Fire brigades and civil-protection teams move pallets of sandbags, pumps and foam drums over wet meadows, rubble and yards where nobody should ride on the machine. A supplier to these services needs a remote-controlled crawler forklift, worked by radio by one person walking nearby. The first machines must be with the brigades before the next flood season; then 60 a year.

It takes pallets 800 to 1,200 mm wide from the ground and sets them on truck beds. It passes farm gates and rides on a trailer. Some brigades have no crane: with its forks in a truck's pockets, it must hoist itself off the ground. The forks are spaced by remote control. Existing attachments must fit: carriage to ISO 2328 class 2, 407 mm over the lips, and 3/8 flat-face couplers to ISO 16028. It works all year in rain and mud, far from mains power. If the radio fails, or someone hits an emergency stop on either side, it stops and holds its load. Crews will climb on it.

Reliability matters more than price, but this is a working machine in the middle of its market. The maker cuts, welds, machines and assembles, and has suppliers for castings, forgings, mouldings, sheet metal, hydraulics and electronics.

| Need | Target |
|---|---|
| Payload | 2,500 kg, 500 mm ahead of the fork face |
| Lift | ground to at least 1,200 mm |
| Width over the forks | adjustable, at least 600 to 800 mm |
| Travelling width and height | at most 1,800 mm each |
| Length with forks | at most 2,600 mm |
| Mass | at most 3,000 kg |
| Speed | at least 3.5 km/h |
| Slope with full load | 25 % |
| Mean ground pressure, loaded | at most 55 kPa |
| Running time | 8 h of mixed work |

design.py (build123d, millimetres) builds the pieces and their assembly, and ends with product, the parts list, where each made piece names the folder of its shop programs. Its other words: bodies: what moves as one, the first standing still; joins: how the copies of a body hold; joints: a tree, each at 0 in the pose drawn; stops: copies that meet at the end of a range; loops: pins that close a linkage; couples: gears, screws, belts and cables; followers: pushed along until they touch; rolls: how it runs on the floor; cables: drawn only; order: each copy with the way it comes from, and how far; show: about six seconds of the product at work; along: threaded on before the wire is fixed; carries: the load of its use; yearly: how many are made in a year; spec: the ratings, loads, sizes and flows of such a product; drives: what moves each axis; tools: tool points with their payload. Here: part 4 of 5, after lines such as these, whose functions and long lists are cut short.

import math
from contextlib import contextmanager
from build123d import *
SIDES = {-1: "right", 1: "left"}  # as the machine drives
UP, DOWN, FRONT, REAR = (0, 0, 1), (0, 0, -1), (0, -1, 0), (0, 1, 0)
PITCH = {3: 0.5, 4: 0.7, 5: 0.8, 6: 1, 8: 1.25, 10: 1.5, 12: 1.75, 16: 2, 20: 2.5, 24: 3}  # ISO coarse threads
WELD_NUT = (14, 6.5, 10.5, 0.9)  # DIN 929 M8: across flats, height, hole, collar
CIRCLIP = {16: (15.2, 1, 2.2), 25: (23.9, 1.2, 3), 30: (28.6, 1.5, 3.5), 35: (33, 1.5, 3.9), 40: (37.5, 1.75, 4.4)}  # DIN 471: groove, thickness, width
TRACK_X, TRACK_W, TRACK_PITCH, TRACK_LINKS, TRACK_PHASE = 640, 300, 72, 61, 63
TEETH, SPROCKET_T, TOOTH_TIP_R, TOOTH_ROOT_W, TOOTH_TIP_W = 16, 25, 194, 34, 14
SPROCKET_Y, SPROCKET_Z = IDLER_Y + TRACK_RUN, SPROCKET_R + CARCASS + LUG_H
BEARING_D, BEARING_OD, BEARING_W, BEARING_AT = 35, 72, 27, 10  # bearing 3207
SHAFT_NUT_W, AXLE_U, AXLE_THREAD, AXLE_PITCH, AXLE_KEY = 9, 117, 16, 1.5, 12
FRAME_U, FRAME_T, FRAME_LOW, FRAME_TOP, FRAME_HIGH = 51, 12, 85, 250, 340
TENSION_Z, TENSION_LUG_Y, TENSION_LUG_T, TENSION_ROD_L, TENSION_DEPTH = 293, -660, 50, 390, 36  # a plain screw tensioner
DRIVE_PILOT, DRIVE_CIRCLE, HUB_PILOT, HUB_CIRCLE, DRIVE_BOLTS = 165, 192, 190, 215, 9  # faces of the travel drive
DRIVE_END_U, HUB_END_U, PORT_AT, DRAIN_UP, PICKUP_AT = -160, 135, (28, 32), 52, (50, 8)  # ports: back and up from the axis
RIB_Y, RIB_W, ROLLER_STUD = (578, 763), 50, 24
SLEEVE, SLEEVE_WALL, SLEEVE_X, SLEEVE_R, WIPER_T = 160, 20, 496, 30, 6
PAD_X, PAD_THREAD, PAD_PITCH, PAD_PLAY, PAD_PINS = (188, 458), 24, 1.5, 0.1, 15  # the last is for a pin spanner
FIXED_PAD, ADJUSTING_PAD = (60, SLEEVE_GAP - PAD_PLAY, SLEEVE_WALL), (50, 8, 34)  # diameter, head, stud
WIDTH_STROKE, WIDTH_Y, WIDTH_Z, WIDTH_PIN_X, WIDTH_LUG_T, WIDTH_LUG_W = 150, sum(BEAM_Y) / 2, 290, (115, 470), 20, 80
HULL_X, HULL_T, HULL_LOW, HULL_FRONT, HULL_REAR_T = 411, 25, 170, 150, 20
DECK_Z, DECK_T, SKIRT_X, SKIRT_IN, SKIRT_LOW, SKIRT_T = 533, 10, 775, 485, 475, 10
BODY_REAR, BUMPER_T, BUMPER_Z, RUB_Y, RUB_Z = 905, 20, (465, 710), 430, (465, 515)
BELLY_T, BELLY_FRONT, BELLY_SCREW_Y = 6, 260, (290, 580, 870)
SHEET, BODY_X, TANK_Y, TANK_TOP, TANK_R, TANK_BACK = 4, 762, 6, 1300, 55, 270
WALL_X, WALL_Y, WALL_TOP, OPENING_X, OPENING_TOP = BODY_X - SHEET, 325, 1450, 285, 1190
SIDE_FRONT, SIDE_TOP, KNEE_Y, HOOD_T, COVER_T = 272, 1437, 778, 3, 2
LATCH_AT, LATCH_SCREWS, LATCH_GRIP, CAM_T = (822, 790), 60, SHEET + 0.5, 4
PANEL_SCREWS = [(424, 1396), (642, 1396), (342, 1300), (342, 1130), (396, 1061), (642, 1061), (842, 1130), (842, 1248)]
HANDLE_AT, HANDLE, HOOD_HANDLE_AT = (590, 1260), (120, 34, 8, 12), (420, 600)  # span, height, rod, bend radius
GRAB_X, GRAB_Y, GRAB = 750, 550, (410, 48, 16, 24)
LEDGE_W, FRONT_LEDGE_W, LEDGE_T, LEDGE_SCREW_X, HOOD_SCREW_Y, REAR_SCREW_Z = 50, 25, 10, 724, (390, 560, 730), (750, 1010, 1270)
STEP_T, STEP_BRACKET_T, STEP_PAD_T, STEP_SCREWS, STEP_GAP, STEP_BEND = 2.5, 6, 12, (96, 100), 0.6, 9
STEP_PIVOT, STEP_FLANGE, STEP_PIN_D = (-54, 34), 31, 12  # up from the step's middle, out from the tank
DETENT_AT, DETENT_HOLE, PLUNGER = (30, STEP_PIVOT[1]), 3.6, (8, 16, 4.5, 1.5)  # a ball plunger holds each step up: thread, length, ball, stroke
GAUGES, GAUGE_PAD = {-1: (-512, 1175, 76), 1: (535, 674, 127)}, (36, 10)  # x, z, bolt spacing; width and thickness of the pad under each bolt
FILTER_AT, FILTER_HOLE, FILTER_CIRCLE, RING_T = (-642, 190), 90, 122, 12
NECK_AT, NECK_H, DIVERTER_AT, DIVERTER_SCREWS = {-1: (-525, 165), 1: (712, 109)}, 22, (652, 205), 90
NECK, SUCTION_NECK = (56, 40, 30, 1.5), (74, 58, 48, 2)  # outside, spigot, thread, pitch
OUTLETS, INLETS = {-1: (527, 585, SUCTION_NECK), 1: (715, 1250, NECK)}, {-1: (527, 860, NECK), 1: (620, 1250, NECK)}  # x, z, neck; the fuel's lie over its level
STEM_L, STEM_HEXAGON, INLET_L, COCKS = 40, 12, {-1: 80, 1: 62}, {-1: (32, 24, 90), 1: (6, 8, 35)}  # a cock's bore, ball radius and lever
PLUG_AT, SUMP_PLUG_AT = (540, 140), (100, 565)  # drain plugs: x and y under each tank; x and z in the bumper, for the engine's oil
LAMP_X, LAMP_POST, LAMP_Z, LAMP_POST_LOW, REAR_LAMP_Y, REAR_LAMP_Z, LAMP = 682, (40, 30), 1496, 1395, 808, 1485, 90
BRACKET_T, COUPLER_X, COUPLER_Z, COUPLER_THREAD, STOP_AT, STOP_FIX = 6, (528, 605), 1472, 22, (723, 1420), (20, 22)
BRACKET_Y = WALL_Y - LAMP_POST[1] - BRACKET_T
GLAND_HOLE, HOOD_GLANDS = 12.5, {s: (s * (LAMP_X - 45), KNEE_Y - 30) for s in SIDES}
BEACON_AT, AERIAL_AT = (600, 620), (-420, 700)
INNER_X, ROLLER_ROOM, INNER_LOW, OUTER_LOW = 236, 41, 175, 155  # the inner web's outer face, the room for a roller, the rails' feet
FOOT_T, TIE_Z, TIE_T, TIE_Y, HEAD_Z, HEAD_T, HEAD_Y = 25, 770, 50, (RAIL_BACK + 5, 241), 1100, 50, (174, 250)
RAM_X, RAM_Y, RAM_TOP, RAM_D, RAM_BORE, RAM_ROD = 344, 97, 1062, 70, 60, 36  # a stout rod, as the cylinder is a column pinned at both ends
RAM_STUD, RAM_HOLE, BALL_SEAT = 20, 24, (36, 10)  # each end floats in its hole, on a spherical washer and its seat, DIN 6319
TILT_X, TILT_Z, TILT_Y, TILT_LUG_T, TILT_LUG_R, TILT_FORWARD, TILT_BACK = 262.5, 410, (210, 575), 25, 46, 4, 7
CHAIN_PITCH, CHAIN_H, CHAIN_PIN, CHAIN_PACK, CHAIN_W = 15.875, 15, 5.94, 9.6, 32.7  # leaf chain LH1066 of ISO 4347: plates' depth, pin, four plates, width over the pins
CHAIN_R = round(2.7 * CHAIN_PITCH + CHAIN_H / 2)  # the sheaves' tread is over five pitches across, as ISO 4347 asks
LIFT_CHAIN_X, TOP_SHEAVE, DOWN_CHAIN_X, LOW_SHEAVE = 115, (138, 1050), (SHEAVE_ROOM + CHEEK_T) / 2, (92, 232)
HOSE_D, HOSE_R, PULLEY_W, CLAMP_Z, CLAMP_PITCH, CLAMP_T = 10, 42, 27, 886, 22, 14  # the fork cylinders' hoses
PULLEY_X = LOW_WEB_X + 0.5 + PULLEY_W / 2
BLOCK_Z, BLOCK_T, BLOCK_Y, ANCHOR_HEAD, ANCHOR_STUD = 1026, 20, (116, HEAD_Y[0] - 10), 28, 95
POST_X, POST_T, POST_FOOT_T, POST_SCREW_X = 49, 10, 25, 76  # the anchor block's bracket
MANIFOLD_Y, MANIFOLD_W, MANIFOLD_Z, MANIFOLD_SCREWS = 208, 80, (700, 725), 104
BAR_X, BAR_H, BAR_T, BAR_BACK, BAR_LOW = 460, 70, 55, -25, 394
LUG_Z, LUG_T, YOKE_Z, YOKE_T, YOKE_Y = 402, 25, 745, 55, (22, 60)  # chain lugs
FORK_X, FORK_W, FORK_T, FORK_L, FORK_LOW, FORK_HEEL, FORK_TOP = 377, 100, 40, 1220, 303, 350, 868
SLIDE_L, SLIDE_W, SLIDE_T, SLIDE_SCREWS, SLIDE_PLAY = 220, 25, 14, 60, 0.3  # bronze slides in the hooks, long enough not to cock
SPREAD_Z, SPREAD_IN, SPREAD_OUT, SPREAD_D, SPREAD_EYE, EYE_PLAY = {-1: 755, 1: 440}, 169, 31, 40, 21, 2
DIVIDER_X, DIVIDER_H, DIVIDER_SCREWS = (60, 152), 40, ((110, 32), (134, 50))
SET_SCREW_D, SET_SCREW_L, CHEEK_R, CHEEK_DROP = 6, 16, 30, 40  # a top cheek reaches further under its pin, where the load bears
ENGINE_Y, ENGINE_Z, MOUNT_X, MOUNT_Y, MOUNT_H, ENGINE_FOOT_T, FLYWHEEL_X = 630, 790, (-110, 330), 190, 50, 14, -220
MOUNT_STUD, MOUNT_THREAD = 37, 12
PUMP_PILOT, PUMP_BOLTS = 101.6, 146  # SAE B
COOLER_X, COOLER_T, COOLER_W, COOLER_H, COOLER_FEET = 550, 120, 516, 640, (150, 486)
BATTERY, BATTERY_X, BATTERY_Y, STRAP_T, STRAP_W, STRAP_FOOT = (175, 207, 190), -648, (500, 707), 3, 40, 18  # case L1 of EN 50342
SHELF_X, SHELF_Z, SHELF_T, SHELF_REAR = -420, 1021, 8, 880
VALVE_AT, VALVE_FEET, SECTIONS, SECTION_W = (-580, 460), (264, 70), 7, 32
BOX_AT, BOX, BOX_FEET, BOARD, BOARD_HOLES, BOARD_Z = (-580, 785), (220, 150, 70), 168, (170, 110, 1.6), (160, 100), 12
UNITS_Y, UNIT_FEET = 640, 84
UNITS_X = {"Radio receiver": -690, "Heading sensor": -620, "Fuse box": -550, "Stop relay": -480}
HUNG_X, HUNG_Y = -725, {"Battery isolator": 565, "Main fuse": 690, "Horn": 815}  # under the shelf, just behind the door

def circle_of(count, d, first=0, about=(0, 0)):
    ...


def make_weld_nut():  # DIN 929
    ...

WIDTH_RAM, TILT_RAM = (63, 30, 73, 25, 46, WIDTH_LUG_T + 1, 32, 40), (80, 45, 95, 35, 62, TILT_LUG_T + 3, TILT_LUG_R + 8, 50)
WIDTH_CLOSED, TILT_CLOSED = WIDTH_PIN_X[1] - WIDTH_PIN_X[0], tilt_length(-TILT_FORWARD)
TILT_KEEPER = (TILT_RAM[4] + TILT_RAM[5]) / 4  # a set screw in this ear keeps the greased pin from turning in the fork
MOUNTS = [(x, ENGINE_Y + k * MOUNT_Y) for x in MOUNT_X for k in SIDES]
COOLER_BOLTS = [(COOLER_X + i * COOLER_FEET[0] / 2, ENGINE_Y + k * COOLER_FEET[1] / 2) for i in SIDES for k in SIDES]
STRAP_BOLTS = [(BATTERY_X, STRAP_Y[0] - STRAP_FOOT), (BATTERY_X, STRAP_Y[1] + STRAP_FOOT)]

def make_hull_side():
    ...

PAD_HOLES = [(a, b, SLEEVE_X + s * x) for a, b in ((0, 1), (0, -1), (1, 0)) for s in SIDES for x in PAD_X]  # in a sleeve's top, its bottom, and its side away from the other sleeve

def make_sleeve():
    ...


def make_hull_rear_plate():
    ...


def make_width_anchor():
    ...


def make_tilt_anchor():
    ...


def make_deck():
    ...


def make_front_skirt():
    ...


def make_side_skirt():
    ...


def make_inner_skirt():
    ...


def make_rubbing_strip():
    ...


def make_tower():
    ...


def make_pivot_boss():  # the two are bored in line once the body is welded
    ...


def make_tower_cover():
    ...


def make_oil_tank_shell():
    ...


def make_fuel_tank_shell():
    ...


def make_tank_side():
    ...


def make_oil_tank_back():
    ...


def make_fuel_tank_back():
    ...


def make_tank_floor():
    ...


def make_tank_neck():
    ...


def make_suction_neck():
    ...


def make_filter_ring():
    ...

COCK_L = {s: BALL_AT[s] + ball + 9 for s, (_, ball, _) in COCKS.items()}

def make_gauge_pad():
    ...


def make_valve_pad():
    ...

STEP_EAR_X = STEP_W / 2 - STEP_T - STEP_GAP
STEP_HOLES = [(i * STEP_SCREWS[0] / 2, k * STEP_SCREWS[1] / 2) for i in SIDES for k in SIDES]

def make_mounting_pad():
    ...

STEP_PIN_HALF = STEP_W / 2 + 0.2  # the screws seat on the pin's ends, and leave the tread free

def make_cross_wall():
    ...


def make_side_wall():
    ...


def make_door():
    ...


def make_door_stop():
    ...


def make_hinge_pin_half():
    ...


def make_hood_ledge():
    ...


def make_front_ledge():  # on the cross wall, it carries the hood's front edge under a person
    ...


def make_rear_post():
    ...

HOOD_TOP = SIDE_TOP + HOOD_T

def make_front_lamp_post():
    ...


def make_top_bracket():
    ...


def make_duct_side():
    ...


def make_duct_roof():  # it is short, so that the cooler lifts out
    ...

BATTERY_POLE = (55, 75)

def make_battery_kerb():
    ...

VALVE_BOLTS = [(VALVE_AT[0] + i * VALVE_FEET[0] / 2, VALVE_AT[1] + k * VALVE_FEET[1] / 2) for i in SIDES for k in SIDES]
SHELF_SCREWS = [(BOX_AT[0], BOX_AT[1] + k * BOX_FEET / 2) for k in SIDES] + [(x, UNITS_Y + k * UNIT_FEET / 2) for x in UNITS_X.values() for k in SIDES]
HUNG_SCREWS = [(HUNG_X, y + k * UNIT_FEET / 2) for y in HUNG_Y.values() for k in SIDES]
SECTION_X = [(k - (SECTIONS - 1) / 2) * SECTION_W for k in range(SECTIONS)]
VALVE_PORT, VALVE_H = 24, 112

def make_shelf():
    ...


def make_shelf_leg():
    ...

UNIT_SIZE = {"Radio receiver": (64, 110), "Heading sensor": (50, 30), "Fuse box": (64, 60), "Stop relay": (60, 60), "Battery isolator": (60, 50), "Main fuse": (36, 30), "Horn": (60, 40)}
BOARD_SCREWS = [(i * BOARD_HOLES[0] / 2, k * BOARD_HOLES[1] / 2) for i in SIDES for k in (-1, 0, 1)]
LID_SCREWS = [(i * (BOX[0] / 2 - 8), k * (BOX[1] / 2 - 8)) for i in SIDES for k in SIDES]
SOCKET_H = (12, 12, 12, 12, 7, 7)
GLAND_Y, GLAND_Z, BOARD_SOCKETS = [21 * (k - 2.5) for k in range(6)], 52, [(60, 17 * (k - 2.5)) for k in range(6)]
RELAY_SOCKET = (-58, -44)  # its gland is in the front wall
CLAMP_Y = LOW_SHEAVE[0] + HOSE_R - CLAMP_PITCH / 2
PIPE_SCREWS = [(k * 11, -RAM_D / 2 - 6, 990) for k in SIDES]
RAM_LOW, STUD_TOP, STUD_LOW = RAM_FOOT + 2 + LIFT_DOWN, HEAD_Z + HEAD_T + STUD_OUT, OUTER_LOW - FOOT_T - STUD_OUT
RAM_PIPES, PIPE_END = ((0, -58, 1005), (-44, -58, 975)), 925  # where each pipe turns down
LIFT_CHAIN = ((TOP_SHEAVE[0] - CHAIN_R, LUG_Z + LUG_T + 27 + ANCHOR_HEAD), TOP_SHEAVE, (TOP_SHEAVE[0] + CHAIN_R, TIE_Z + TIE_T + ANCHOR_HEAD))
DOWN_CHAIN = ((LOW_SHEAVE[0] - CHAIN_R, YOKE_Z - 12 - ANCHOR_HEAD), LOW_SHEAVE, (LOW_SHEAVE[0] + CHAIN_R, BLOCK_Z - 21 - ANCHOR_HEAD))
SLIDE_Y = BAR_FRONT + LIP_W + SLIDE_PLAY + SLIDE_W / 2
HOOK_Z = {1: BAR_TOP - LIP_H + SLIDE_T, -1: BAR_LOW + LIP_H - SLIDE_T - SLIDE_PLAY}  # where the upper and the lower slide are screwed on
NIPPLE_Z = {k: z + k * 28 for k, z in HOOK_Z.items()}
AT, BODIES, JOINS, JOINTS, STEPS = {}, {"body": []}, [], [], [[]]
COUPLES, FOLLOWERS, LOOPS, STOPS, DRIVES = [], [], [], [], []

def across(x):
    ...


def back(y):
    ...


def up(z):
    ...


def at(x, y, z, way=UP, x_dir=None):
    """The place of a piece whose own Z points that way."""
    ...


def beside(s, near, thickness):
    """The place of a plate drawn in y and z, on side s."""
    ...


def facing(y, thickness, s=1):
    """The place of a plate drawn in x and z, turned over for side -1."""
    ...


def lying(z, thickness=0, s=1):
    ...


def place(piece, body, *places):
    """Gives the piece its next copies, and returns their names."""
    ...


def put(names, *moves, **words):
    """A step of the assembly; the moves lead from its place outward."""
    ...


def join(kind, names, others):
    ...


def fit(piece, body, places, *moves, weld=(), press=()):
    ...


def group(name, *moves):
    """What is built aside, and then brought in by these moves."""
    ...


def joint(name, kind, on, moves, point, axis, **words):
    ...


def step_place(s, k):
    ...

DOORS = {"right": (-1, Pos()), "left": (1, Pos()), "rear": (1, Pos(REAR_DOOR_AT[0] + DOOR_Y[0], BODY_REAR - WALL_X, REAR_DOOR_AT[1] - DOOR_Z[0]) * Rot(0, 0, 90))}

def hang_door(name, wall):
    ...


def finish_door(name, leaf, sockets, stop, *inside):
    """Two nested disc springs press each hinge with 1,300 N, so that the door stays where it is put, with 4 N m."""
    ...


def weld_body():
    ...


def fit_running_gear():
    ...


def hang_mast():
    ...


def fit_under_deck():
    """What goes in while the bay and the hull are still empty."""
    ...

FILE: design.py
def fit_engine_bay():
    under_shelf, hung = (up(110), across(400), up(1000)), (up(-100), across(400), up(1000))
    for piece, y in HUNG_Y.items():
        fit(piece, "body", at(HUNG_X, y, SHELF_Z - SHELF_T, DOWN), *hung)
    fit("Screw M6x10, thread lock", "body", [at(x, y, SHELF_Z - SHELF_T - 4, DOWN) for x, y in HUNG_SCREWS], *hung)
    for y in BATTERY_Y:
        fit("Battery", "body", at(BATTERY_X, y, DECK_Z), *under_shelf)
    with group("battery strap", up(220), across(270), up(1000)):
        strap = fit("Battery strap", "body", Plane.YZ.offset(BATTERY_X).location)
        join("glue", fit("Strap pad", "body", at(BATTERY_X, 0, DECK_Z + BATTERY[2]), up(-250)), strap)
    fit("Bolt M8x12, thread lock", "body", [at(x, y, DECK_Z + STRAP_T) for x, y in STRAP_BOLTS], *under_shelf)
    with group("power pack", up(25), across(30), up(1000)):
        crank, flange = Pos(0, ENGINE_Y, ENGINE_Z), at(FLYWHEEL_X, ENGINE_Y, ENGINE_Z, across(-1), FRONT)
        put([place(piece, "body", crank)[0] for piece in ("Engine", "Air cleaner", "Silencer", "Silencer jacket")])
        fit("Pump", "body", flange, across(-100))
        fit("Screw M12x35, thread lock", "body", [flange * Pos(k * PUMP_BOLTS / 2, 0, 14) for k in SIDES], across(-300))
    for x, y in MOUNTS:
        fit("Bolt M12x25, thread lock", "body", at(x, y, DECK_Z + MOUNT_H + ENGINE_FOOT_T), *([up(1000)] if y < ENGINE_Y else [up(160), back(300)]))
    fit("Cooler", "body", at(COOLER_X, ENGINE_Y, DECK_Z), across(20), up(1000))
    fit("Bolt M8x16, thread lock", "body", [at(x, y, DECK_Z + 6) for x, y in COOLER_BOLTS], up(1000))
    off_shelf = up(40), (60, 10, 0), up(500)
    fit("Valve bank", "body", at(*VALVE_AT, SHELF_Z), *off_shelf)
    fit("Screw M8x20, thread lock", "body", [at(x, y, SHELF_Z + 12) for x, y in VALVE_BOLTS], up(150), *off_shelf[1:])
    for piece, x in UNITS_X.items():
        fit(piece, "body", at(x, UNITS_Y, SHELF_Z), up(150), *off_shelf[1:])
    box = at(*BOX_AT, SHELF_Z)
    with group("controller", *off_shelf):
        fit("Controller box", "body", box)
        fit("Controller board", "body", box * Pos(0, 0, BOARD_Z), up(100))
        fit("Screw M3x8, thread lock", "body", [box * Pos(x, y, BOARD_Z + BOARD[2]) for x, y in BOARD_SCREWS], up(100))
        fit("Controller box lid", "body", box, up(100))
        fit("Screw M4x12, thread lock", "body", [box * Pos(x, y, BOX[2] + 4) for x, y in LID_SCREWS], up(100))
    fit("Screw M6x10, thread lock", "body", [at(x, y, SHELF_Z + 4) for x, y in SHELF_SCREWS], up(150), *off_shelf[1:])


def fit_step(s, k):
    body, pad, ahead = f"{SIDES[s]} step {k + 1}", step_place(s, k), back(-1400)
    nose, detent = pad * at(STEP_EAR_X, *DETENT_AT, across(1)), f"{body} detent"
    bracket = fit("Step bracket", "body", pad, ahead)
    fit("Button screw M8x16, thread lock", "body", [pad * Pos(x, y, STEP_PAD_T + STEP_BRACKET_T) for x, y in STEP_HOLES], ahead)
    fit("Wave washer", "body", [pad * at(w * (STEP_EAR_X + 0.05), *STEP_PIVOT, across(w)) for w in SIDES], ahead)
    tread = fit("Step tread", body, pad, ahead)
    fit("Step pin", "body", pad * at(0, *STEP_PIVOT, across(1)), across(s * 200))
    for w in SIDES:
        fit("Button screw M8x16, thread lock", "body", pad * at(w * STEP_PIN_HALF, *STEP_PIVOT, across(w)), across(w * 20), ahead)
    plunger, ball = place("Ball plunger", "body", nose), place("Plunger ball", detent, nose)
    put(plunger + ball, across(-12), up(120))
    joint(body, "hinge", "body", body, tuple((pad * Pos(0, *STEP_PIVOT)).position), across(1), range=(0, 90), holds_by=ball + tread)
    joint(detent, "slide", "body", detent, tuple(nose.position), across(-1), range=(0, PLUNGER[3]))
    FOLLOWERS.append({"joint": detent, "between": ball + tread, "toward": -1})
    STOPS.append({"joint": body, "at": 90, "between": tread + bracket})


def fit_lamp(seat):
    put(place("Work lamp", "body", seat) + place("Work lamp lens", "body", seat), up(200))


def fit_outside():
    head = at(*FILTER_AT, TANK_TOP + RING_T)
    put(place("Return filter", "body", head) + place("Return filter lid", "body", head), up(400))
    fit("Screw M8x20, thread lock", "body", [head * Pos(x, y, 10) for x, y in circle_of(4, FILTER_CIRCLE, 45)], up(300))
    fit("Diverter valve", "body", at(*DIVERTER_AT, TANK_TOP + RING_T), up(300))
    fit("Screw M8x20, thread lock", "body", [at(DIVERTER_AT[0] + k * DIVERTER_SCREWS / 2, DIVERTER_AT[1], TANK_TOP + RING_T + 10) for k in SIDES], up(300))
    for s, side in SIDES.items():
        fit("Breather" if s < 0 else "Fuel cap", "body", at(*NECK_AT[s], TANK_TOP + NECK_H), up(300))
        x, z, spacing = GAUGES[s]
        name, seat = "Oil gauge" if s < 0 else "Fuel gauge", at(x, TANK_Y - GAUGE_PAD[1], z, FRONT)
        put(place(name, "body", seat) + place(name + " glass", "body", seat), back(-1400))
        fit("Gauge bolt", "body", [seat * Pos(0, k * spacing / 2, 18) for k in SIDES], back(-1400))
        for k in range(3):
            fit_step(s, k)
        fit("Coupler", "body", [at(s * x, BRACKET_Y, COUPLER_Z, FRONT) for x in COUPLER_X], back(-400))
        fit("Coupler nut", "body", [at(s * x, BRACKET_Y + BRACKET_T, COUPLER_Z, REAR) for x in COUPLER_X], back(18), up(200))
        button, seat = f"{side} stop button", at(s * STOP_AT[0], BRACKET_Y, STOP_AT[1], FRONT)
        fit("Stop box", "body", seat, up(200))
        fit("Screw M4x8, nylon patch", "body", [seat * Pos(s * k * STOP_FIX[0], k * STOP_FIX[1], 2.5) for k in SIDES], back(-45), up(200))
        parts = place("Stop box lid", "body", seat) + place("Stop button", button, seat)
        put(parts, up(200))
        joint(button, "slide", "body", button, tuple(seat.position), REAR, range=(0, 5), holds_by=parts)


def close_covers():
    fit("Belly plate", "body", lying(HULL_LOW - BELLY_T), up(-200))
    fit("Bolt M10x20, thread lock", "body", [at(s * (HULL_X + HULL_T / 2), y, HULL_LOW - BELLY_T, DOWN) for s in SIDES for y in BELLY_SCREW_Y], up(-200))
    with group("rear cover", back(100)):
        cover = fit("Rear cover", "body", facing(BODY_REAR, SHEET))
        stop = fit("Door stop", "body", DOORS["rear"][1] * beside(1, WALL_X - SHEET, SHEET), back(-100), weld=cover)
        finish_door("rear", *hang_door("rear", cover), stop, back(-100))
    fit("Button screw M8x12, thread lock", "body", [at(s * LEDGE_SCREW_X, BODY_REAR + SHEET, z, REAR) for s in SIDES for z in REAR_SCREW_Z], back(100))
    for s, side in SIDES.items():
        with group(f"{side} panel", across(s * 100)):
            panel = fit("Side panel", "body", beside(s, BODY_X, COVER_T))
            fit("Handle", "body", at(s * (BODY_X + COVER_T), *HANDLE_AT, across(s)), across(s * 100), weld=panel)
        fit("Button screw M8x16, thread lock", "body", [at(s * (BODY_X + COVER_T), y, z, across(s)) for y, z in PANEL_SCREWS], across(s * 100))
    with group("hood", up(300)):
        hood = fit("Hood", "body", Plane.YZ.location)
        fit("Grab rail", "body", [at(s * GRAB_X, GRAB_Y, HOOD_TOP, UP, REAR) for s in SIDES], up(100), weld=hood)
        fit("Handle", "body", at(*HOOD_HANDLE_AT, HOOD_TOP, UP, REAR), up(100), weld=hood)
        fit("Rear lamp post", "body", [at(s * LAMP_X, REAR_LAMP_Y, REAR_LAMP_Z) for s in SIDES], up(200), weld=hood)
        fit("Cable gland", "body", [at(*spot, SIDE_TOP, DOWN) for spot in HOOD_GLANDS.values()], up(-200))
        fit("Gland nut", "body", [at(*spot, HOOD_TOP) for spot in HOOD_GLANDS.values()], up(100))
        for piece, spot in (("Beacon", BEACON_AT), ("Aerial", AERIAL_AT)):
            fit(piece, "body", at(*spot, HOOD_TOP), up(100))
            fit("Lock nut M12", "body", at(*spot, SIDE_TOP, DOWN), up(-200))
        for s in SIDES:
            fit_lamp(at(s * LAMP_X, REAR_LAMP_Y, REAR_LAMP_Z, UP, across(-1)))
    fit("Button screw M8x12, thread lock", "body", [at(s * LEDGE_SCREW_X, y, HOOD_TOP) for s in SIDES for y in HOOD_SCREW_Y], up(200))
    for s in SIDES:
        fit_lamp(at(s * LAMP_X, WALL_Y - LAMP_POST[1] / 2, LAMP_Z))


weld_body()
fit_under_deck()
fit_running_gear()
hang_mast()
fit_engine_bay()
fit_outside()
close_covers()


# ---------------------------------------------------------------- what the pieces are
RED, BLACK, GREY, ZINC, BARE = "#b5122b paint", "#22252b paint", "#3a3b3f paint", "zinc steel", "bare steel"
S235, S355, C45, ALLOY, BRONZE = "mild steel S235", "structural steel S355", "steel C45", "alloy steel 42CrMo4", "phosphor bronze"
MADE = {
    (S355, BLACK): ["Frame inner plate", "Frame outer plate", "Frame bottom strip", "Frame top strip", "Frame rear strip", "Frame end plate", "Front slide beam", "Rear slide beam", "Beam tie", "Width lug", "Drive rib", "Tension lug", "Idler slider",
                    "Hull side", "Hull rear plate", "Sleeve", "Width anchor", "Tilt anchor",
                    "Mast rail", "Mast foot", "Mast tie", "Pivot lug", "Tilt lug", "Lifting eye", "Anchor foot", "Anchor post", "Anchor block", "Crosshead", "Sheave cheek", "Lower crossbar", "Lower web", "Lower cheek", "Roller stub",
                    "Upper fork bar", "Lower fork bar", "Carriage web", "Carriage side", "Chain lug", "Chain yoke"],
    (S235, BLACK): ["Belly plate", "Battery strap"],
    (S355, RED): ["Tower", "Pivot boss"],
    (S235, RED): ["Deck", "Front skirt", "Side skirt", "Inner skirt", "Rubbing strip", "Bumper", "Tower cover", "Oil tank shell", "Fuel tank shell", "Tank side", "Oil tank back", "Fuel tank back", "Tank floor", "Tank neck", "Suction neck", "Filter ring", "Valve pad", "Gauge pad", "Mounting pad",
                  "Cross wall", "Wall stiffener", "Wall crossbar", "Side wall", "Side panel", "Door", "Vented door", "Door stop", "Hood ledge", "Front ledge", "Rear post", "Hood", "Rear cover", "Handle", "Grab rail",
                  "Front lamp post", "Rear lamp post", "Top bracket", "Shelf", "Shelf leg", "Battery kerb", "Duct side", "Duct roof"],
    (C45, GREY): ["Road wheel"],
    (S355, GREY): ["Idler hub", "Idler disc", "Idler rim"],
    (S235, GREY): ["Wheel cap", "Idler cap"],
    ("wear steel 450 HB", GREY): ["Sprocket"],
    (C45, BLACK): ["Chain sheave"],
    (C45, ZINC): ["Crosshead spacer"],
    ("stainless steel 304", "stainless steel"): ["Step pin"],
    (C45, "blackened steel"): ["Wheel spacer", "Idler spacer"],
    (ALLOY, "blackened steel"): ["Wheel axle", "Width pin", "Tilt pin", "Pivot pin", "Top sheave pin", "Lower sheave pin", "Fork pin"],
    (ALLOY, ZINC): ["Fork top pin", "Fork lock pin"],
    (BRONZE, "bronze"): ["Wear pad", "Adjusting pad", "Fork slide", "Pivot bush"],
    (S355, ZINC): ["Step bracket", "Step tread"],
    ("FR4", "green plastic"): ["Controller board"],
}
PIECES = {name: {"folder": name.lower().replace(" ", "_"), "material": material, "finish": finish} for (material, finish), names in MADE.items() for name in names}


def thread(male, d, start, end, pitch=None):
    return {"male": male, "d": d, "pitch": pitch or PITCH[d], "from": start, "to": end}


def buy(name, *parts):
    """A unit as sold; each part is (piece, material, finish, grams, its threads ...)."""
    for piece, material, finish, grams, *threads in parts:
        PIECES[piece] = {"bought": name, "material": material, "finish": finish, "grams": grams, **({"threads": threads} if threads else {})}


for piece, (_, _, stud) in (("Wear pad", FIXED_PAD), ("Adjusting pad", ADJUSTING_PAD)):
    PIECES[piece]["threads"] = [thread(True, PAD_THREAD, up(-3), up(-stud), PAD_PITCH), thread(False, 6, up(-stud), up(8 - stud))]
PIECES["Sleeve"]["threads"] = [thread(False, PAD_THREAD, *[(a * r, b * r, z) for r in (SLEEVE / 2, SLEEVE / 2 - SLEEVE_WALL)], PAD_PITCH) for a, b, z in PAD_HOLES]
for piece in AT:
    kind, _, size = piece.partition(",")[0].rpartition(" ")
    if standard := {"Screw": "ISO4762", "Button screw": "ISO7380", "Bolt": "ISO4017", "Nut": "ISO4032", "Thin nut": "ISO4035", "Lock nut": "ISO7040"}.get(kind):
        PIECES[piece] = {"bought": f"{standard} {size}", "finish": ZINC}
PIECES["Button screw M6x12, thread lock"]["finish"] = "stainless steel"
PIECES["Tension rod"] = {"bought": f"ROD M24x{TENSION_ROD_L}", "finish": "blackened steel"}
PIECES["Nut M24"]["finish"] = "blackened steel"
PIECES["Slide screw, thread lock"] = {"bought": "ISO10642 M6x20", "finish": ZINC}
PIECES["Set screw"] = {"bought": f"ISO4026 M{SET_SCREW_D}x{SET_SCREW_L}"}
PIECES["Cable gland"], PIECES["Gland nut"] = {"bought": "GLAND M12", "finish": "black plastic"}, {"bought": "ISO4035 M12x1.5", "finish": ZINC}
PIECES["Wave washer"] = {"bought": f"DIN137 M{STEP_PIN_D}"}
buy("hexagon weld nut DIN 929 M8", ("Weld nut M8", S235, BARE, 5, thread(False, 8, up(-WELD_NUT[3]), up(WELD_NUT[1]))))
buy("ball plunger M8 x 16, slot, stainless steel, 15 to 30 N, thread-locking patch",
    ("Ball plunger", "stainless steel", "stainless steel", 4.8, thread(True, PLUNGER[0], up(0), up(-PLUNGER[1]))), ("Plunger ball", "stainless steel", "stainless steel", 0.4))
buy("grease nipple M6, DIN 71412 A, straight", ("Grease nipple", "steel", ZINC, 3, thread(True, 6, up(0), up(-5.5))))
buy("wave spring 16 x 22, 4 long when free, 0.8 when flat", ("Fork pin spring", "spring steel", BARE, 1))
buy("shim ring 40 x 50 x 1, steel, DIN 988", ("Roller shim", "steel", BARE, 5.5))
for d, grams in ((16, 0.7), (25, 1.9), (30, 3.2), (35, 4), (40, 6)):
    groove, thick, _ = CIRCLIP[d]
    buy(f"shaft circlip DIN 471 {d} x {thick}, groove {groove} x {thick + 0.1:g}", (f"Circlip {d}", "spring steel", "blackened steel", grams))
buy("bore circlip DIN 472 72 x 2.5, groove 75 x 2.65", ("Bore circlip", "spring steel", "blackened steel", 20))
for piece in PIECES:
    if "circlip" in piece.lower():
        PIECES[piece]["flexible"] = True
STUD_M12 = thread(True, 12, up(0), up(-18))
NECK_PLUG, SUCTION_PLUG = (thread(True, d, up(0), up(-16), pitch) for _, _, d, pitch in (NECK, SUCTION_NECK))
buy("rubber track 300 x 72 x 61, steel cords and cross links", ("Track", "rubber", "#2b2b2d rubber", 90000))
buy("hydraulic travel drive: two-speed piston motor 22/11 cm3 that shifts by its load, planetary gearbox 45:1, 3500 N m, spring brake, speed pickup",
    ("Travel drive motor", "cast iron", GREY, 20000, *[thread(False, 12, (x, y, -FRAME_U), (x, y, -31)) for x, y in circle_of(DRIVE_BOLTS, DRIVE_CIRCLE, 90)]),
    ("Travel drive hub", "steel", GREY, 24000, *[thread(False, 12, (x, y, -SPROCKET_T / 2), (x, y, -30)) for x, y in circle_of(DRIVE_BOLTS, HUB_CIRCLE)]))
buy("double-row ball bearing 3207-2RS, 35 x 72 x 27", ("Wheel bearing outer ring", "bearing steel", BARE, 290), ("Wheel bearing inner ring", "bearing steel", BARE, 150))
buy("rotary shaft seal 45 x 62 x 8, type A, nbr", ("Wheel seal", "rubber", "black rubber", 25))
buy("self-locking shaft nut KM 7, M35 x 1.5", ("Shaft nut", "steel", BARE, 60, thread(False, BEARING_D, up(0), up(SHAFT_NUT_W), AXLE_PITCH)))
buy("track carrier roller 110 x 42, sealed ball bearings, M16 stud", ("Upper roller shaft", "steel", GREY, 380, thread(True, 16, up(-4), up(-FRAME_T - ROLLER_STUD))), ("Upper roller shell", "steel", GREY, 2500))
buy("hydraulic cylinder 63/30 x 150, fork ends for 25 mm pins, 180 bar, pilot check valves", ("Width cylinder barrel", "steel", BLACK, 5000), ("Width cylinder rod", "steel", "chrome", 2900))
KEEPER_THREADS = [thread(False, SET_SCREW_D, (x, TILT_KEEPER, TILT_RAM[3] / 2), (x, TILT_KEEPER, TILT_RAM[3])) for x in (0, TILT_CLOSED)]
buy("hydraulic cylinder 80/45 x 92, fork ends for 35 mm pins, 180 bar, counterbalance valve", ("Tilt cylinder barrel", "steel", BLACK, 10500, KEEPER_THREADS[0]), ("Tilt cylinder rod", "steel", "chrome", 6300, KEEPER_THREADS[1]))
buy("spherical plain bearing GE 35 ES-2RS, 35 x 55 x 25", ("Tilt bearing outer ring", "bearing steel", BARE, 125), ("Tilt bearing inner ring", "bearing steel", BARE, 115))
buy("hydraulic cylinder 60/36 x 675, double acting, 210 bar, transfer pipe, hose-burst valve",
    ("Lift cylinder barrel", "steel", BLACK, 7800, thread(True, RAM_STUD, up(HEAD_Z + HEAD_T - 10), up(STUD_TOP)), *[thread(False, 5, (x, y, z), (x, y + 7, z)) for x, y, z in PIPE_SCREWS]),
    ("Lift cylinder rod", "steel", "chrome", 6460, thread(True, RAM_STUD, up(OUTER_LOW - 15), up(STUD_LOW))))
buy("spherical washer and conical seat DIN 6319 C and D for M20", ("Ball seat", "hardened steel", ZINC, 30), ("Ball washer", "hardened steel", ZINC, 20))
buy("disc spring DIN 2093 A, 40 x 20.4 x 2.25, pressed from 3.15 to 2.5, 6300 N", ("Disc spring 40", "spring steel", "blackened steel", 16))
buy("disc spring DIN 2093 A, 12.5 x 6.2 x 0.7, pressed from 1 to 0.78, 660 N", ("Disc spring 12.5", "spring steel", ZINC, 0.5))
for side in SIDES.values():
    buy(f"flanged feed pipes 12 x 1.5 for the {side} lift cylinder", (f"{side.capitalize()} lift pipes", "steel", ZINC, 280))
buy("hydraulic cylinder 32/20 x 200, double acting, 180 bar, rod eye for a 16 mm pin", ("Fork cylinder barrel", "steel", BLACK, 2100), ("Fork cylinder rod", "steel", "chrome", 1000))
buy("flow divider and combiner 50:50, 2 to 6 l/min, with a pilot check valve in each of its four outlets", ("Flow divider", "steel", BLACK, 1000))
buy("twin hose pulley 90 x 27, bore 30, for 10 mm hoses", ("Hose pulley", "PA6", "black plastic", 130))
buy("twin hose clamp for 10 mm hoses, for M6", ("Hose clamp", "PA6", "black plastic", 7))
buy("self-adhesive wiper strip 10 x 6, nbr, 460 long", ("Beam wiper", "rubber", "black rubber", 33))
buy("mast roller bearing 40 x 107.6 x 39, cylindrical rollers, sealed, 80 kN static", ("Mast roller", "bearing steel", BARE, 1750), ("Mast roller inner ring", "bearing steel", BARE, 240))
buy("wrapped composite bush 30 x 34 x 30", ("Sheave bush", "mild steel strip with sintered bronze and PTFE lining", "tin-plated steel", 45))
buy("hose manifold with counterbalance valve, two ways, G3/8", ("Hose manifold", "steel", ZINC, 2200))
buy("leaf chain anchor bolt M16 with four fingers and pin, for LH1066, 100 kN", ("Chain anchor", "alloy steel", ZINC, 280, thread(True, 16, up(-ANCHOR_HEAD), up(-ANCHOR_HEAD - ANCHOR_STUD))))
buy("forged fork 100 x 40 x 1220, 1250 kg at 500, positioner hooks for slides, ISO 2328 class 2",
    ("Fork", "alloy steel", BLACK, 51500, *[thread(False, 6, (i * SLIDE_SCREWS / 2, SLIDE_Y, z), (i * SLIDE_SCREWS / 2, SLIDE_Y, z + k * 10)) for k, z in HOOK_Z.items() for i in SIDES],
     *[thread(False, 6, (FORK_W / 2, SLIDE_Y, z), (FORK_W / 2 - 8, SLIDE_Y, z)) for z in NIPPLE_Z.values()]))
buy("diesel engine, four cylinders, 1.5 l, 26 kW at 2600 rpm, 24 V starter, glow plugs, electric governor, oil-pressure and coolant switches, 35 A alternator, lagged silencer",
    ("Engine", "cast iron", "#2c2f35 paint", 150000, *[thread(False, 12, (FLYWHEEL_X, k * PUMP_BOLTS / 2, 0), (FLYWHEEL_X + 26, k * PUMP_BOLTS / 2, 0)) for k in SIDES]),
    ("Air cleaner", "PP", "black plastic", 2200), ("Silencer", "steel", "blackened steel", 5500), ("Silencer jacket", "mineral wool", "stainless steel", 1100))
buy("rubber buffer mount 75 x 50 M12, stud 37 mm and tapped hole", ("Engine mount", "rubber", "black rubber", 465, thread(True, 12, up(0), up(-MOUNT_STUD)), thread(False, 12, up(MOUNT_H), up(MOUNT_H - MOUNT_THREAD))))
buy("load-sensing piston pump 28 cm3, 250 bar, power limiter 22 kW, SAE B flange", ("Pump", "cast iron", BLACK, 16000))
buy("radiator and oil cooler, core 120 deep, with fan cowl, expansion bottle and oil thermostat switch, 36 kW", ("Cooler", "aluminium", BLACK, 25000))
buy("proportional valve bank, seven sections with pressure limits, 70 l/min, coils 24 V 0.8 A", ("Valve bank", "cast iron", "#4a5058 paint", 24000))
buy("diverter valve 6/2, 50 l/min, coil 24 V 1.2 A", ("Diverter valve", "cast iron", "#2a4f96 paint", 2700))
buy("tank-top return filter, 100 l/min, 10 um", ("Return filter", "aluminium", "#8d8f90 paint", 1900), ("Return filter lid", "aluminium", RED, 250))
buy("tank breather with filter, M48 x 2", ("Breather", "steel", ZINC, 320, SUCTION_PLUG))
buy("vented fuel cap, M30 x 1.5", ("Fuel cap", "PA6", "black plastic", 60, NECK_PLUG))
buy("ball cock of 32 bore with a long swivel stem M48 x 2", ("Suction cock", "steel", ZINC, 1250, SUCTION_PLUG), ("Suction cock lever", "steel", "chrome", 250))
buy("fuel cock of 6 bore with a long swivel stem M30 x 1.5, pick-up hose and strainer", ("Fuel cock", "steel", ZINC, 620, NECK_PLUG), ("Fuel cock lever", "steel", "chrome", 45))
buy("screw plug DIN 908 M30 x 1.5, hexagon socket 17, with its seal", ("Drain plug", "steel", ZINC, 96, NECK_PLUG))
buy("drain collector, three ports G1/4, long stem M30 x 1.5", ("Drain fitting", "steel", ZINC, 620, NECK_PLUG))
buy("fuel return fitting, long stem M30 x 1.5", ("Return fitting", "steel", ZINC, 520, NECK_PLUG))
buy("quick coupler ISO 16028, 3/8, bulkhead M22 x 1.5", ("Coupler", "steel", ZINC, 140, thread(True, COUPLER_THREAD, up(0), up(-22), 1.5)))
buy("bulkhead lock nut M22 x 1.5", ("Coupler nut", "steel", ZINC, 16, thread(False, COUPLER_THREAD, up(0), up(8), 1.5)))
buy("level gauge, 76 between bolts", ("Oil gauge", "steel", BLACK, 90), ("Oil gauge glass", "PC", "#b9b4a6 plastic", 8))
buy("level gauge, 127 between bolts", ("Fuel gauge", "steel", BLACK, 130), ("Fuel gauge glass", "PC", "#b9b4a6 plastic", 15))
buy("hollow bolt M10 x 32 with seals, for a level gauge", ("Gauge bolt", "steel", ZINC, 25, thread(True, 10, up(-10), up(-32))))
buy("starter battery 12 V 45 Ah", ("Battery", "PP", "black plastic", 12000))

buy("radio receiver 2.4 GHz with CAN, stop relay and horn relay, 24 V 5 W", ("Radio receiver", "PA6", "#d9a516 plastic", 650))
buy("heading and inclination sensor with CAN, 24 V 1 W", ("Heading sensor", "aluminium", "black plastic", 150))
buy("fuse and relay box 24 V, eight fuses, relays for starter, glow plugs, fuel, lamps and diverter", ("Fuse box", "PA6", "black plastic", 320))
buy("emergency-stop relay 24 V 8 A, two relays with linked contacts in series, picks up only if both had dropped, two feet for M6", ("Stop relay", "PA6", "black plastic", 250))
buy("battery isolator 24 V 250 A", ("Battery isolator", "PA6", "red plastic", 260))
buy("strip fuse 50 A 32 V in its holder", ("Main fuse", "PA6", "black plastic", 50))
buy("electronic horn 24 V 1 A, 112 dB, sealed, two feet for M6", ("Horn", "PA6", "black plastic", 200))
buy("die-cast enclosure 220 x 150 x 74, IP67, seven cable glands",
    ("Controller box", "aluminium", "#8d8f90 paint", 780, *[thread(False, 3, (x, y, BOARD_Z), (x, y, BOARD_Z - 7.5)) for x, y in BOARD_SCREWS], *[thread(False, 4, (x, y, BOX[2]), (x, y, BOX[2] - 10)) for x, y in LID_SCREWS]),
    ("Controller box lid", "aluminium", "#8d8f90 paint", 350))
buy("LED work lamp 24 V 27 W, M8 stud", ("Work lamp", "aluminium", BLACK, 380, thread(True, 8, up(0), up(-14))), ("Work lamp lens", "PC", "white plastic", 30))
buy("LED beacon 24 V 10 W, M12 stud", ("Beacon", "PC", "#c0281e plastic", 240, STUD_M12))
buy("puck aerial 2.4 GHz, M12 stud", ("Aerial", "ABS", "black plastic", 80, STUD_M12))
buy("emergency stop button in a grey box, latching mushroom head, two NC contacts, 24 V 6 A", ("Stop box", "ABS", "#8f8c82 plastic", 71), ("Stop box lid", "ABS", "#8f8c82 plastic", 54), ("Stop button", "PA6", "red plastic", 14))
buy("self-adhesive EPDM strip 40 x 6", ("Strap pad", "rubber", "black rubber", 110))
for piece, length in (("Deck trim", 520), ("Long wall trim", 585), ("Short wall trim", 225)):
    buy(f"self-adhesive edge protector, angle 10 x 12, {length} long", (piece, "rubber", "black rubber", round(length / 20)))
buy("weld hinge, two 13 mm barrels, for a loose 6 mm pin", ("Hinge pin half", S235, RED, 20), ("Hinge socket half", S235, RED, 20))
buy("quarter-turn door latch with handle and detent",
    ("Latch housing", "zinc", "black plastic", 110),
    ("Latch handle", "zinc", "black plastic", 40, thread(False, 5, up(-LATCH_GRIP - CAM_T), up(6))))
buy("latch cam 55 x 4, square 8", ("Latch cam", "steel", ZINC, 40))


# ---------------------------------------------------------------- chains, hoses and leads
# The clips and ties that hold them every 300 or so, and their end fittings, are left out
CABLES, HOSE, LEAD, LIVE = [], "black rubber", "black plastic", "red plastic"


def lay(d, finish, *corners, radius=None):
    """Straight runs and bends of three diameters or more. A body's name holds for the corners after it; a fourth figure is a corner's own radius."""
    body, spots = "body", []
    for corner in corners:
        if isinstance(corner, str):
            body = corner
        else:
            spots.append((body, Vector(corner[:3]), corner[3] if len(corner) > 3 else radius or 3.1 * d))
    ways = [(b - a).normalized() for (_, a, _), (_, b, _) in zip(spots, spots[1:])]
    through = [(*spots[0][:2], ways[0])]
    for (body, spot, bend), before, after in zip(spots[1:], ways, ways[1:]):
        cut = bend * math.tan(math.radians(before.get_angle(after)) / 2)
        through += [(body, spot + way * step, way) for way, step in ((before, -cut), (after, cut)) if (spot + way * step - through[-1][1]).length > 1]
    through.append((*spots[-1][:2], ways[-1]))
    CABLES.append({"d": d, "finish": finish, "through": [[body, tuple(spot), tuple(way)] for body, spot, way in through]})


def lay_chains():
    """Leaf chains LH1066, 100 kN; each is drawn as three packs of plates that end on the anchors' fingers."""
    for middle, ((front, start), (_, z), (rear, end)), way in ((LIFT_CHAIN_X, LIFT_CHAIN, 1), (DOWN_CHAIN_X, DOWN_CHAIN, -1)):
        for x in (s * middle + k * CHAIN_PACK for s in SIDES for k in (-1, 0, 1)):
            lay(CHAIN_PACK, "#6a6a6c steel", "carriage", (x, front, start + way * CHAIN_H / 2), "inner mast", (x, front, z + way * CHAIN_R), (x, rear, z + way * CHAIN_R), "outer mast", (x, rear, end + way * CHAIN_H / 2), radius=CHAIN_R)


def from_valve(section, k, x):
    """Up from a section's front (-1) or rear (1) port, and across the sections beyond it to x."""
    port = (VALVE_AT[0] + SECTION_X[section], VALVE_AT[1] + k * VALVE_PORT, SHELF_Z + VALVE_H)
    level = port[2] + 70 + 22 * (SECTIONS - 1 - section)
    return port, (*port[:2], level), (x, port[1], level)


def to_drive(s, y, z, top, turn=None, low=None):
    """From the point top under the deck on to a travel drive. The last bend rolls as the track slides out; a way to the left first turns back, at x = turn."""
    port = (s * (TRACK_X + DRIVE_END_U - (0 if z == SPROCKET_Z + PICKUP_AT[1] else 20)), y, z)
    if s < 0:
        return "right track frame", (-70, y, top[2]), (-70, y, z), port
    return (turn, *top[1:]), (turn, y, low), "left track frame", (10, y, low), (10, y, z), port


def lay_hoses():
    top, inlet = DECK_Z + COOLER_H, (VALVE_AT[0] + SECTIONS * SECTION_W / 2 + 30, VALVE_AT[1])
    pump, filter_z = FLYWHEEL_X - 192, TANK_TOP + RING_T + 45
    outlet, back_in = ({s: (s * x, TANK_BACK + NECK_H + lengths[s], z) for s, (x, z, _) in ports.items()} for ports, lengths in ((OUTLETS, COCK_L), (INLETS, INLET_L)))
    x, _, z = outlet[-1]
    lay(42, HOSE, outlet[-1], (x, 445, z), (pump, ENGINE_Y, 562), (pump, ENGINE_Y, ENGINE_Z - 85), radius=127)  # suction
    lay(20, HOSE, (pump, ENGINE_Y, ENGINE_Z + 85), (pump, ENGINE_Y, 940), (-368, ENGINE_Y, SHELF_Z + 32), (-368, inlet[1], SHELF_Z + 32), (*inlet, SHELF_Z + 32))  # pressure
    lay(22, HOSE, (*inlet, SHELF_Z + 66), (400, inlet[1], SHELF_Z + 66), (400, inlet[1], 1260), (COOLER_X, 440, 1260), (COOLER_X, 440, top))  # to the cooler, on the side away from the exhaust
    lay(22, HOSE, (COOLER_X, 520, top), (COOLER_X, 520, filter_z), (FILTER_AT[0], 410, filter_z), (FILTER_AT[0], FILTER_AT[1] + 68, filter_z))  # to the filter
    lay(10, HOSE, (inlet[0] - 8, inlet[1] - 21, SHELF_Z + 49), (-402, inlet[1] - 21, SHELF_Z + 49), (-402, inlet[1] - 21, 960), (-340, ENGINE_Y, 960), (-340, ENGINE_Y, ENGINE_Z + 115))  # load signal
    x, (a, drain, b) = FLYWHEEL_X - 35, back_in[-1]
    lay(14, HOSE, (x, ENGINE_Y, ENGINE_Z + 85), (x, ENGINE_Y, 930), (-440, 520, 930), (a, 460, b), back_in[-1])  # the pump's case drain
    y, z, port = SPROCKET_Y, SPROCKET_Z + DRAIN_UP, drain - 17  # the motors' case drains
    lay(12, HOSE, (a, port, b - 15), (a, port, 650), (-298, port, 650), (-298, 560, 650), (-348, y, 650), (-348, y, 385), *to_drive(-1, y, z, (-348, y, 385)))
    lay(12, HOSE, (a + 15, port, b), (-440, port, b), (-440, port, 675), (-282, port, 675), (-282, 560, 675), (-328, y, 675), (-328, y, 445), *to_drive(1, y, z, (-328, y, 445), 240, 348))
    x, _, z = outlet[1]
    lay(10, HOSE, (x, TANK_BACK + NECK_H - 16, z), (x, 225, z), (x, 225, DECK_Z + 25))  # the pick-up in the fuel tank
    lay(10, HOSE, outlet[1], (x, 412, z), (200, 412, z), (200, 412, 900), (200, ENGINE_Y - 170, 900))  # fuel
    x, _, z = back_in[1]
    lay(8, HOSE, (250, ENGINE_Y - 170, 900), (250, 385, 900), (250, 385, 1198), (x, 385, 1198), (x, 385, z), back_in[1])  # fuel return
    x, z = SUMP_PLUG_AT
    lay(20, HOSE, (x, ENGINE_Y + 90, z + 22), (x, 760, z + 22), (x, 840, z), (x, BODY_REAR - NECK_H, z))  # from the sump to its drain plug
    lay(32, HOSE, (310, ENGINE_Y, ENGINE_Z + 365), (310, ENGINE_Y, 1280), (COOLER_X, ENGINE_Y, 1280), (COOLER_X, ENGINE_Y, top))  # coolant
    lay(30, HOSE, (386, 600, ENGINE_Z - 90), (386, 600, 600), (COOLER_X - COOLER_T / 2, 600, 600))
    for k in SIDES:
        y, tilt_z, n = VALVE_AT[1] + k * VALVE_PORT, TILT_Z + TILT_RAM[2] / 2 + 8, (k + 1) // 2
        lay(14, HOSE, *from_valve(6, k, -344), (-344, y, tilt_z), "right tilt barrel", (-TILT_X - 18, y, tilt_z))
        lay(14, HOSE, "right tilt barrel", (18 - TILT_X, y, tilt_z), "left tilt barrel", (TILT_X - 18, y, tilt_z))
        side, x = WIDTH_RAM[2] / 2 + 8, (-350, -325)[n]
        lay(12, HOSE, *from_valve(5, k, -325), (-325, y, 640), (-325, y + k * 22, 560), (-325, y + k * 22, 430), (x, WIDTH_Y + side, 350), (x, WIDTH_Y + side, WIDTH_Z + 18))
        x, z = 250 + 40 * n, 225 - 20 * n
        lay(12, HOSE, (-x, WIDTH_Y + side, WIDTH_Z - 18), (-x, WIDTH_Y + side, z), (x, WIDTH_Y - side, z), (x, WIDTH_Y - side, WIDTH_Z - 18))
        z = MANIFOLD_Z[n]
        lay(14, HOSE, *from_valve(4, k, -280), (-280, y, z), (-200, 380 + 30 * n, z), (0, 300, z), "outer mast", (0, MANIFOLD_Y + 22, z))
        for s in SIDES:  # loops that follow the lift
            a, b, x = s * (RAM_X - RAM_PIPES[n][0]), RAM_Y + RAM_PIPES[n][1], s * (387 + 15 * n)
            lay(14, HOSE, "outer mast", (s * MANIFOLD_W / 2, MANIFOLD_Y, z), (x, MANIFOLD_Y, z), (x, 170, 325), (x, b, 325), "inner mast", (a, b, 870), (a, b, PIPE_END))
        x, b, z, groove = POST_X + POST_T + CLAMP_T / 2, CLAMP_Y + k * CLAMP_PITCH / 2, 938 - 13 * n, PULLEY_X - k * (HOSE_D / 2 + 1)  # fork spread: through the clamp, under the pulley, up to the divider
        under = [(groove, LOW_SHEAVE[0] + i * HOSE_R, LOW_SHEAVE[1] - HOSE_R, HOSE_R) for i in (1, -1)]
        lay(HOSE_D, HOSE, *from_valve(3, k, -260), (-260, y, z), (x, 300, z), "outer mast", (x, b, z), (x, b, CLAMP_Z - 15), (groove, under[0][1], CLAMP_Z - 75),
            "inner mast", *under, "carriage", (groove, under[1][1], YOKE_Z - DIVIDER_H))
        y, z = SPROCKET_Y + k * PORT_AT[0], SPROCKET_Z + PORT_AT[1]  # travel drives
        for s, section, x, lane, level in ((-1, 2, -370 - 20 * n, y, 420), (1, 1, -336 - 20 * n, 845 + 24 * n, 490)):
            way = from_valve(section, k, x)
            lay(20, HOSE, *way, (x, lane, way[2][2]), (x, lane, level), *to_drive(s, y, z, (x, lane, level), 300 + 30 * n, 372))
        x, y, rear = VALVE_AT[0] + SECTION_X[0], VALVE_AT[1] + k * VALVE_PORT, DIVERTER_AT[1] + 28  # attachments
        lay(13, HOSE, (x, y, SHELF_Z + VALVE_H), (x, y, 1385), (560, y, 1385), (651 + 15 * n, y, 1352), (651 + 15 * n, rear, 1352))
        for s in SIDES:
            x, y, z = s * (446 - 16 * n), 356 + 16 * n, 1356 - 16 * n
            loop = (s * COUPLER_X[n], BRACKET_Y + 22, COUPLER_Z), (s * COUPLER_X[n], y, COUPLER_Z), (x, y, COUPLER_Z), (x, 262, COUPLER_Z), (x, 262, z)
            if s > 0:
                lay(13, HOSE, *loop, (560, DIVERTER_AT[1], z), (DIVERTER_AT[0] - 33, DIVERTER_AT[1], z))
            else:
                lay(13, HOSE, *loop, (-545, 262, z), (-545, 378, z), (460, 378, z), (560, 380 + 18 * n, z), (651 + 15 * n, 380 + 18 * n, 1335), (651 + 15 * n, rear, 1335))
    lay(13, HOSE, (COUPLER_X[0], BRACKET_Y - 34, COUPLER_Z), (COUPLER_X[0], DIVERTER_AT[1], COUPLER_Z), (600, DIVERTER_AT[1], 1590), (DIVERTER_AT[0] + 10, DIVERTER_AT[1], 1560), (*DIVERTER_AT, TANK_TOP + RING_T + 138))  # jumper
    y, z, r, nook = YOKE_Y[0], YOKE_Z - DIVIDER_H, SPREAD_D / 2, BAR_BACK + 4.5  # from the divider to the fork cylinders' four ends; the long ones cross behind the bars
    far = {s: ((-116, nook, SPREAD_Z[s] + s * 19), (-128, -r * math.sqrt(0.5), SPREAD_Z[s] + s * r * math.sqrt(0.5))) for s in SIDES}
    lay(8, HOSE, "carriage", (128, y, z + 5), (128, -3, z + 5), (128, -3, SPREAD_Z[-1] - r))
    lay(8, HOSE, "carriage", (100, y, z + 7), (100, -8, z + 7), (30, *far[-1][0][1:]), *far[-1])
    lay(8, HOSE, "carriage", (146, 30, z), (146, 30, 560), (146, 0, 500), (146, 0, SPREAD_Z[1] + r))
    lay(8, HOSE, "carriage", (146, y, z + 7), (146, nook, z + 7), (146, *far[1][0][1:]), *far[1])


def from_board(k):
    """From its socket on the board out through gland k."""
    (a, b), y, z = BOARD_SOCKETS[k], BOX_AT[1] + GLAND_Y[k], SHELF_Z + GLAND_Z
    socket = BOX_AT[0] + a, BOX_AT[1] + b
    return (*socket, SHELF_Z + BOARD_Z + BOARD[2] + SOCKET_H[k]), (*socket, z), (BOX_AT[0] + BOX[0] / 2 - 10, y, z), (SHELF_X - 6, y, z)


def from_fuse_box(i, k, z):
    x, y = UNITS_X["Fuse box"] + 8 * i, UNITS_Y + 22 * k
    return (x, y, SHELF_Z + UNIT_SIZE["Fuse box"][1]), (x, y, z)


def lay_leads():
    x, z, pole = BATTERY_X + BATTERY_POLE[0], DECK_Z + BATTERY[2] + 18, BATTERY_POLE[1]
    plug = {piece: (a, UNITS_Y, SHELF_Z + UNIT_SIZE[piece][1] + 14) for piece, a in UNITS_X.items()}
    (a, b), (c, d), horn = [(HUNG_X + UNIT_SIZE[piece][0] / 2, y) for piece, y in HUNG_Y.items()]
    minus, level = (x, BATTERY_Y[0] - pole), SHELF_Z - SHELF_T - 22
    lay(9, LIVE, (x, BATTERY_Y[0] + pole, z), (x, BATTERY_Y[0] + pole, z + 35), (x, BATTERY_Y[1] - pole, z + 35), (x, BATTERY_Y[1] - pole, z))
    lay(9, LEAD, (*minus, z), (*minus, ENGINE_Z), (-420, 400, ENGINE_Z), (-180, 400, ENGINE_Z), (-180, ENGINE_Y - 175, ENGINE_Z))  # return from the engine block
    lay(6, LEAD, (x, minus[1] - 8.5, z - 9), (x, 372, z - 9), (x, 372, 570), (STRAP_BOLTS[0][0] + 6, STRAP_BOLTS[0][1], DECK_Z + 8))  # bond to the deck
    lay(5, LEAD, (x, minus[1] + 8.5, z - 9), (x, 470, z - 9), (x, 560, 900), (-408, 600, 975), (-408, 600, 1104), *from_fuse_box(2, -0.5, 1104)[::-1])  # return from the fuse box
    lay(9, LIVE, (x, BATTERY_Y[1] + pole, z), (x, BATTERY_Y[1] + pole, 900), (x, b + 22, level), (a, b + 22, level))  # to the isolator
    lay(9, LIVE, (a, b - 22, level), (-220, b - 22, level), (-150, 485, level), (-60, 485, level), (-60, ENGINE_Y - 130, ENGINE_Z + 25))  # starter
    lay(5, LIVE, (a, b - 22, level - 16), (a + 35, b - 22, level - 16), (a + 35, d - 22, level - 16), (a + 15, d - 22, level), (c, d - 22, level))  # to the main fuse
    lay(5, LIVE, (c, d + 22, level + 12), (-408, d + 22, level + 12), (-408, UNITS_Y + 11, 1108), *from_fuse_box(3, 0.5, 1108)[::-1])
    lay(5, LEAD, *from_fuse_box(-3, 0.5, 1120), (UNITS_X["Radio receiver"] + 32, UNITS_Y + 11, 1120))  # the receiver's supply and stop contact
    lay(6, LEAD, *from_fuse_box(2, 0, 1104), (UNITS_X["Stop relay"] + 20, UNITS_Y, 1104), (UNITS_X["Stop relay"] + 20, UNITS_Y, SHELF_Z + UNIT_SIZE["Stop relay"][1]))  # to the stop relay and back
    lay(7, LIVE, *from_fuse_box(3, 1, 1125), (-190, 700, 1125), (-100, 800, 1000), (190, 785, 920), (250, 785, 920))  # alternator
    lay(7, LEAD, *from_fuse_box(3, -1, 1140), (-160, 480, 1140), (200, 480, 1100), (200, 480, ENGINE_Z + 190))  # engine loom
    for k, piece, z in ((0, "Fuse box", 1160), (1, "Radio receiver", 1185)):
        way = from_board(k)
        lay(8, LEAD, *way, (*way[3][:2], z), (*plug[piece][:2], z), plug[piece])
    x, y, z = BOX_AT[0] + RELAY_SOCKET[0], BOX_AT[1] + RELAY_SOCKET[1], SHELF_Z + GLAND_Z  # the relays' coils, the governor and the engine's switches
    lay(8, LEAD, (x, y, SHELF_Z + BOARD_Z + BOARD[2] + SOCKET_H[0]), (x, y, z), (x, 668, z), (x, 668, 1135), (UNITS_X["Fuse box"] - 16, UNITS_Y, 1135), from_fuse_box(-2, 0, 0)[0])
    lay(4, LEAD, (200, 500, ENGINE_Z + 190), (200, 490, 1010), (380, 490, 1010), (380, 490, 1150), (COOLER_X - COOLER_T / 2, 490, 1150))  # the engine loom's branch to the oil thermostat switch
    lay(5, LEAD, plug["Heading sensor"], (*plug["Heading sensor"][:2], 1100), (UNITS_X["Radio receiver"] + 32, UNITS_Y, 1100))
    for k, w, z in ((2, 1, 1150), (3, -1, 1175)):  # the looms lie on the valve coils, with a plug for each
        way, y, coil = from_board(k), VALVE_AT[1] + w * 90, SHELF_Z + 63
        lay(8, LEAD, *way[:3], (-414, *way[3][1:]), (-414, way[3][1], z), (-414, y, z), (-414, y, coil), (VALVE_AT[0] + SECTION_X[0], y, coil))
    for k, s, z in ((4, -1, 445), (5, 1, 465)):  # speed pickups
        way, y, lane = from_board(k), BOX_AT[1] + GLAND_Y[k], SPROCKET_Y + PICKUP_AT[0]
        lay(6, LEAD, *way[:3], (-396, y, way[3][2]), (-396, y, 540), (-396, lane + 12 + 10 * s, z), *to_drive(s, lane, SPROCKET_Z + PICKUP_AT[1], (-396, lane + 12 + 10 * s, z), 200, 400))
    x, y, stop = LAMP_X - 34, WALL_Y - LAMP_POST[1] / 2, (BRACKET_Y - 14, STOP_AT[1] - 34)
    lay(6, LEAD, *from_fuse_box(-3, -1, 1405), (-x, 400, 1405), (-x, 350, 1378), (-x, y, 1378), (-x, y, LAMP_Z + 16))
    lay(6, LEAD, *from_fuse_box(-1, -1, 1419), (x, 400, 1419), (x, 350, 1370), (x, y, 1370), (x, y, LAMP_Z + 16))
    lay(6, LEAD, *from_fuse_box(-2, -1, 1340), (-715, 400, 1340), (-715, stop[0], 1340), (-715, *stop))
    lay(6, LEAD, *from_fuse_box(0, -1, 1412), (682, 420, 1412), (682, 355, 1345), (682, 305, 1345), (723, stop[0], 1345), (723, *stop))
    lay(6, LEAD, *from_fuse_box(1, -1, 1405), (666, 410, 1405), (666, 350, 1370), (666, 265, 1370), (650, 255, 1480), (715, 225, 1530), (765, 218, 1515), (758, 215, 1468), (669, 212, 1468), (669, 212, TANK_TOP + RING_T + 128))  # diverter
    for s in SIDES:
        a, b = HOOD_GLANDS[s]
        lay(6, LEAD, *from_fuse_box(2 * s - 1, 1, 1390), (a, b, 1390), (a, b, 1465), (s * x, REAR_LAMP_Y, 1465), (s * x, REAR_LAMP_Y, REAR_LAMP_Z + 16))
    lay(5, LEAD, *from_fuse_box(-1, 1, 1398), (*BEACON_AT, 1398), (*BEACON_AT, HOOD_TOP - 18))
    x, y = UNITS_X["Radio receiver"], UNITS_Y + 22
    lay(4, LEAD, (x, y, SHELF_Z + UNIT_SIZE["Radio receiver"][1]), (x, y, 1370), (*AERIAL_AT, 1370), (*AERIAL_AT, HOOD_TOP - 18))
    x, y, z = horn[0] + 25, SHELF_REAR + 8, SHELF_Z + BOX[2] + 20  # two cores, from the receiver's horn relay round the shelf
    lay(5, LEAD, (x, UNITS_Y + 33, z), (x, y, z), (x, y, level), (x, horn[1], level), (*horn, level))


lay_chains()
lay_hoses()
lay_leads()


def copies(piece, shape):
    return [spot * shape for spot in AT[piece]]


if __name__ == "__main__":
    assembly = Compound(children=[
        *copies("Deck", make_deck()),  # Deck
        *copies("Hull side", make_hull_side()),  # Hull side
        *copies("Sleeve", make_sleeve()),  # Sleeve
        *copies("Width anchor", make_width_anchor()),  # Width anchor
        *copies("Tilt anchor", make_tilt_anchor()),  # Tilt anchor
        *copies("Hull rear plate", make_hull_rear_plate()),  # Hull rear plate
        *copies("Side skirt", make_side_skirt()),  # Side skirt
        *copies("Rubbing strip", make_rubbing_strip()),  # Rubbing strip
        *copies("Inner skirt", make_inner_skirt()),  # Inner skirt
        *copies("Front skirt", make_front_skirt()),  # Front skirt
        *copies("Tower", make_tower()),  # Tower
        *copies("Pivot boss", make_pivot_boss()),  # Pivot boss
        *copies("Tower cover", make_tower_cover()),  # Tower cover
        *copies("Oil tank shell", make_oil_tank_shell()),  # Oil tank shell
        *copies("Tank neck", make_tank_neck()),  # Tank neck
        *copies("Filter ring", make_filter_ring()),  # Filter ring
        *copies("Gauge pad", make_gauge_pad()),  # Gauge pad
        *copies("Mounting pad", make_mounting_pad()),  # Mounting pad
        *copies("Tank side", make_tank_side()),  # Tank side
        *copies("Tank floor", make_tank_floor()),  # Tank floor
        *copies("Oil tank back", make_oil_tank_back()),  # Oil tank back
        *copies("Fuel tank back", make_fuel_tank_back()),  # Fuel tank back
        *copies("Suction neck", make_suction_neck()),  # Suction neck
        *copies("Fuel tank shell", make_fuel_tank_shell()),  # Fuel tank shell
        *copies("Valve pad", make_valve_pad()),  # Valve pad
        *copies("Battery kerb", make_battery_kerb()),  # Battery kerb
        *copies("Cross wall", make_cross_wall()),  # Cross wall
        *copies("Duct side", make_duct_side()),  # Duct side
        *copies("Duct roof", make_duct_roof()),  # Duct roof
        *copies("Side wall", make_side_wall()),  # Side wall
        *copies("Weld nut M8", make_weld_nut()),  # Weld nut M8
        *copies("Door stop", make_door_stop()),  # Door stop
        *copies("Rear post", make_rear_post()),  # Rear post
        *copies("Shelf leg", make_shelf_leg()),  # Shelf leg
        *copies("Shelf", make_shelf()),  # Shelf
        *copies("Hood ledge", make_hood_ledge()),  # Hood ledge
        *copies("Front ledge", make_front_ledge()),  # Front ledge
        *copies("Front lamp post", make_front_lamp_post()),  # Front lamp post
        *copies("Top bracket", make_top_bracket()),  # Top bracket
        *copies("Door", make_door()),  # Door
        *copies("Hinge pin half", make_hinge_pin_half()),  # Hinge pin half
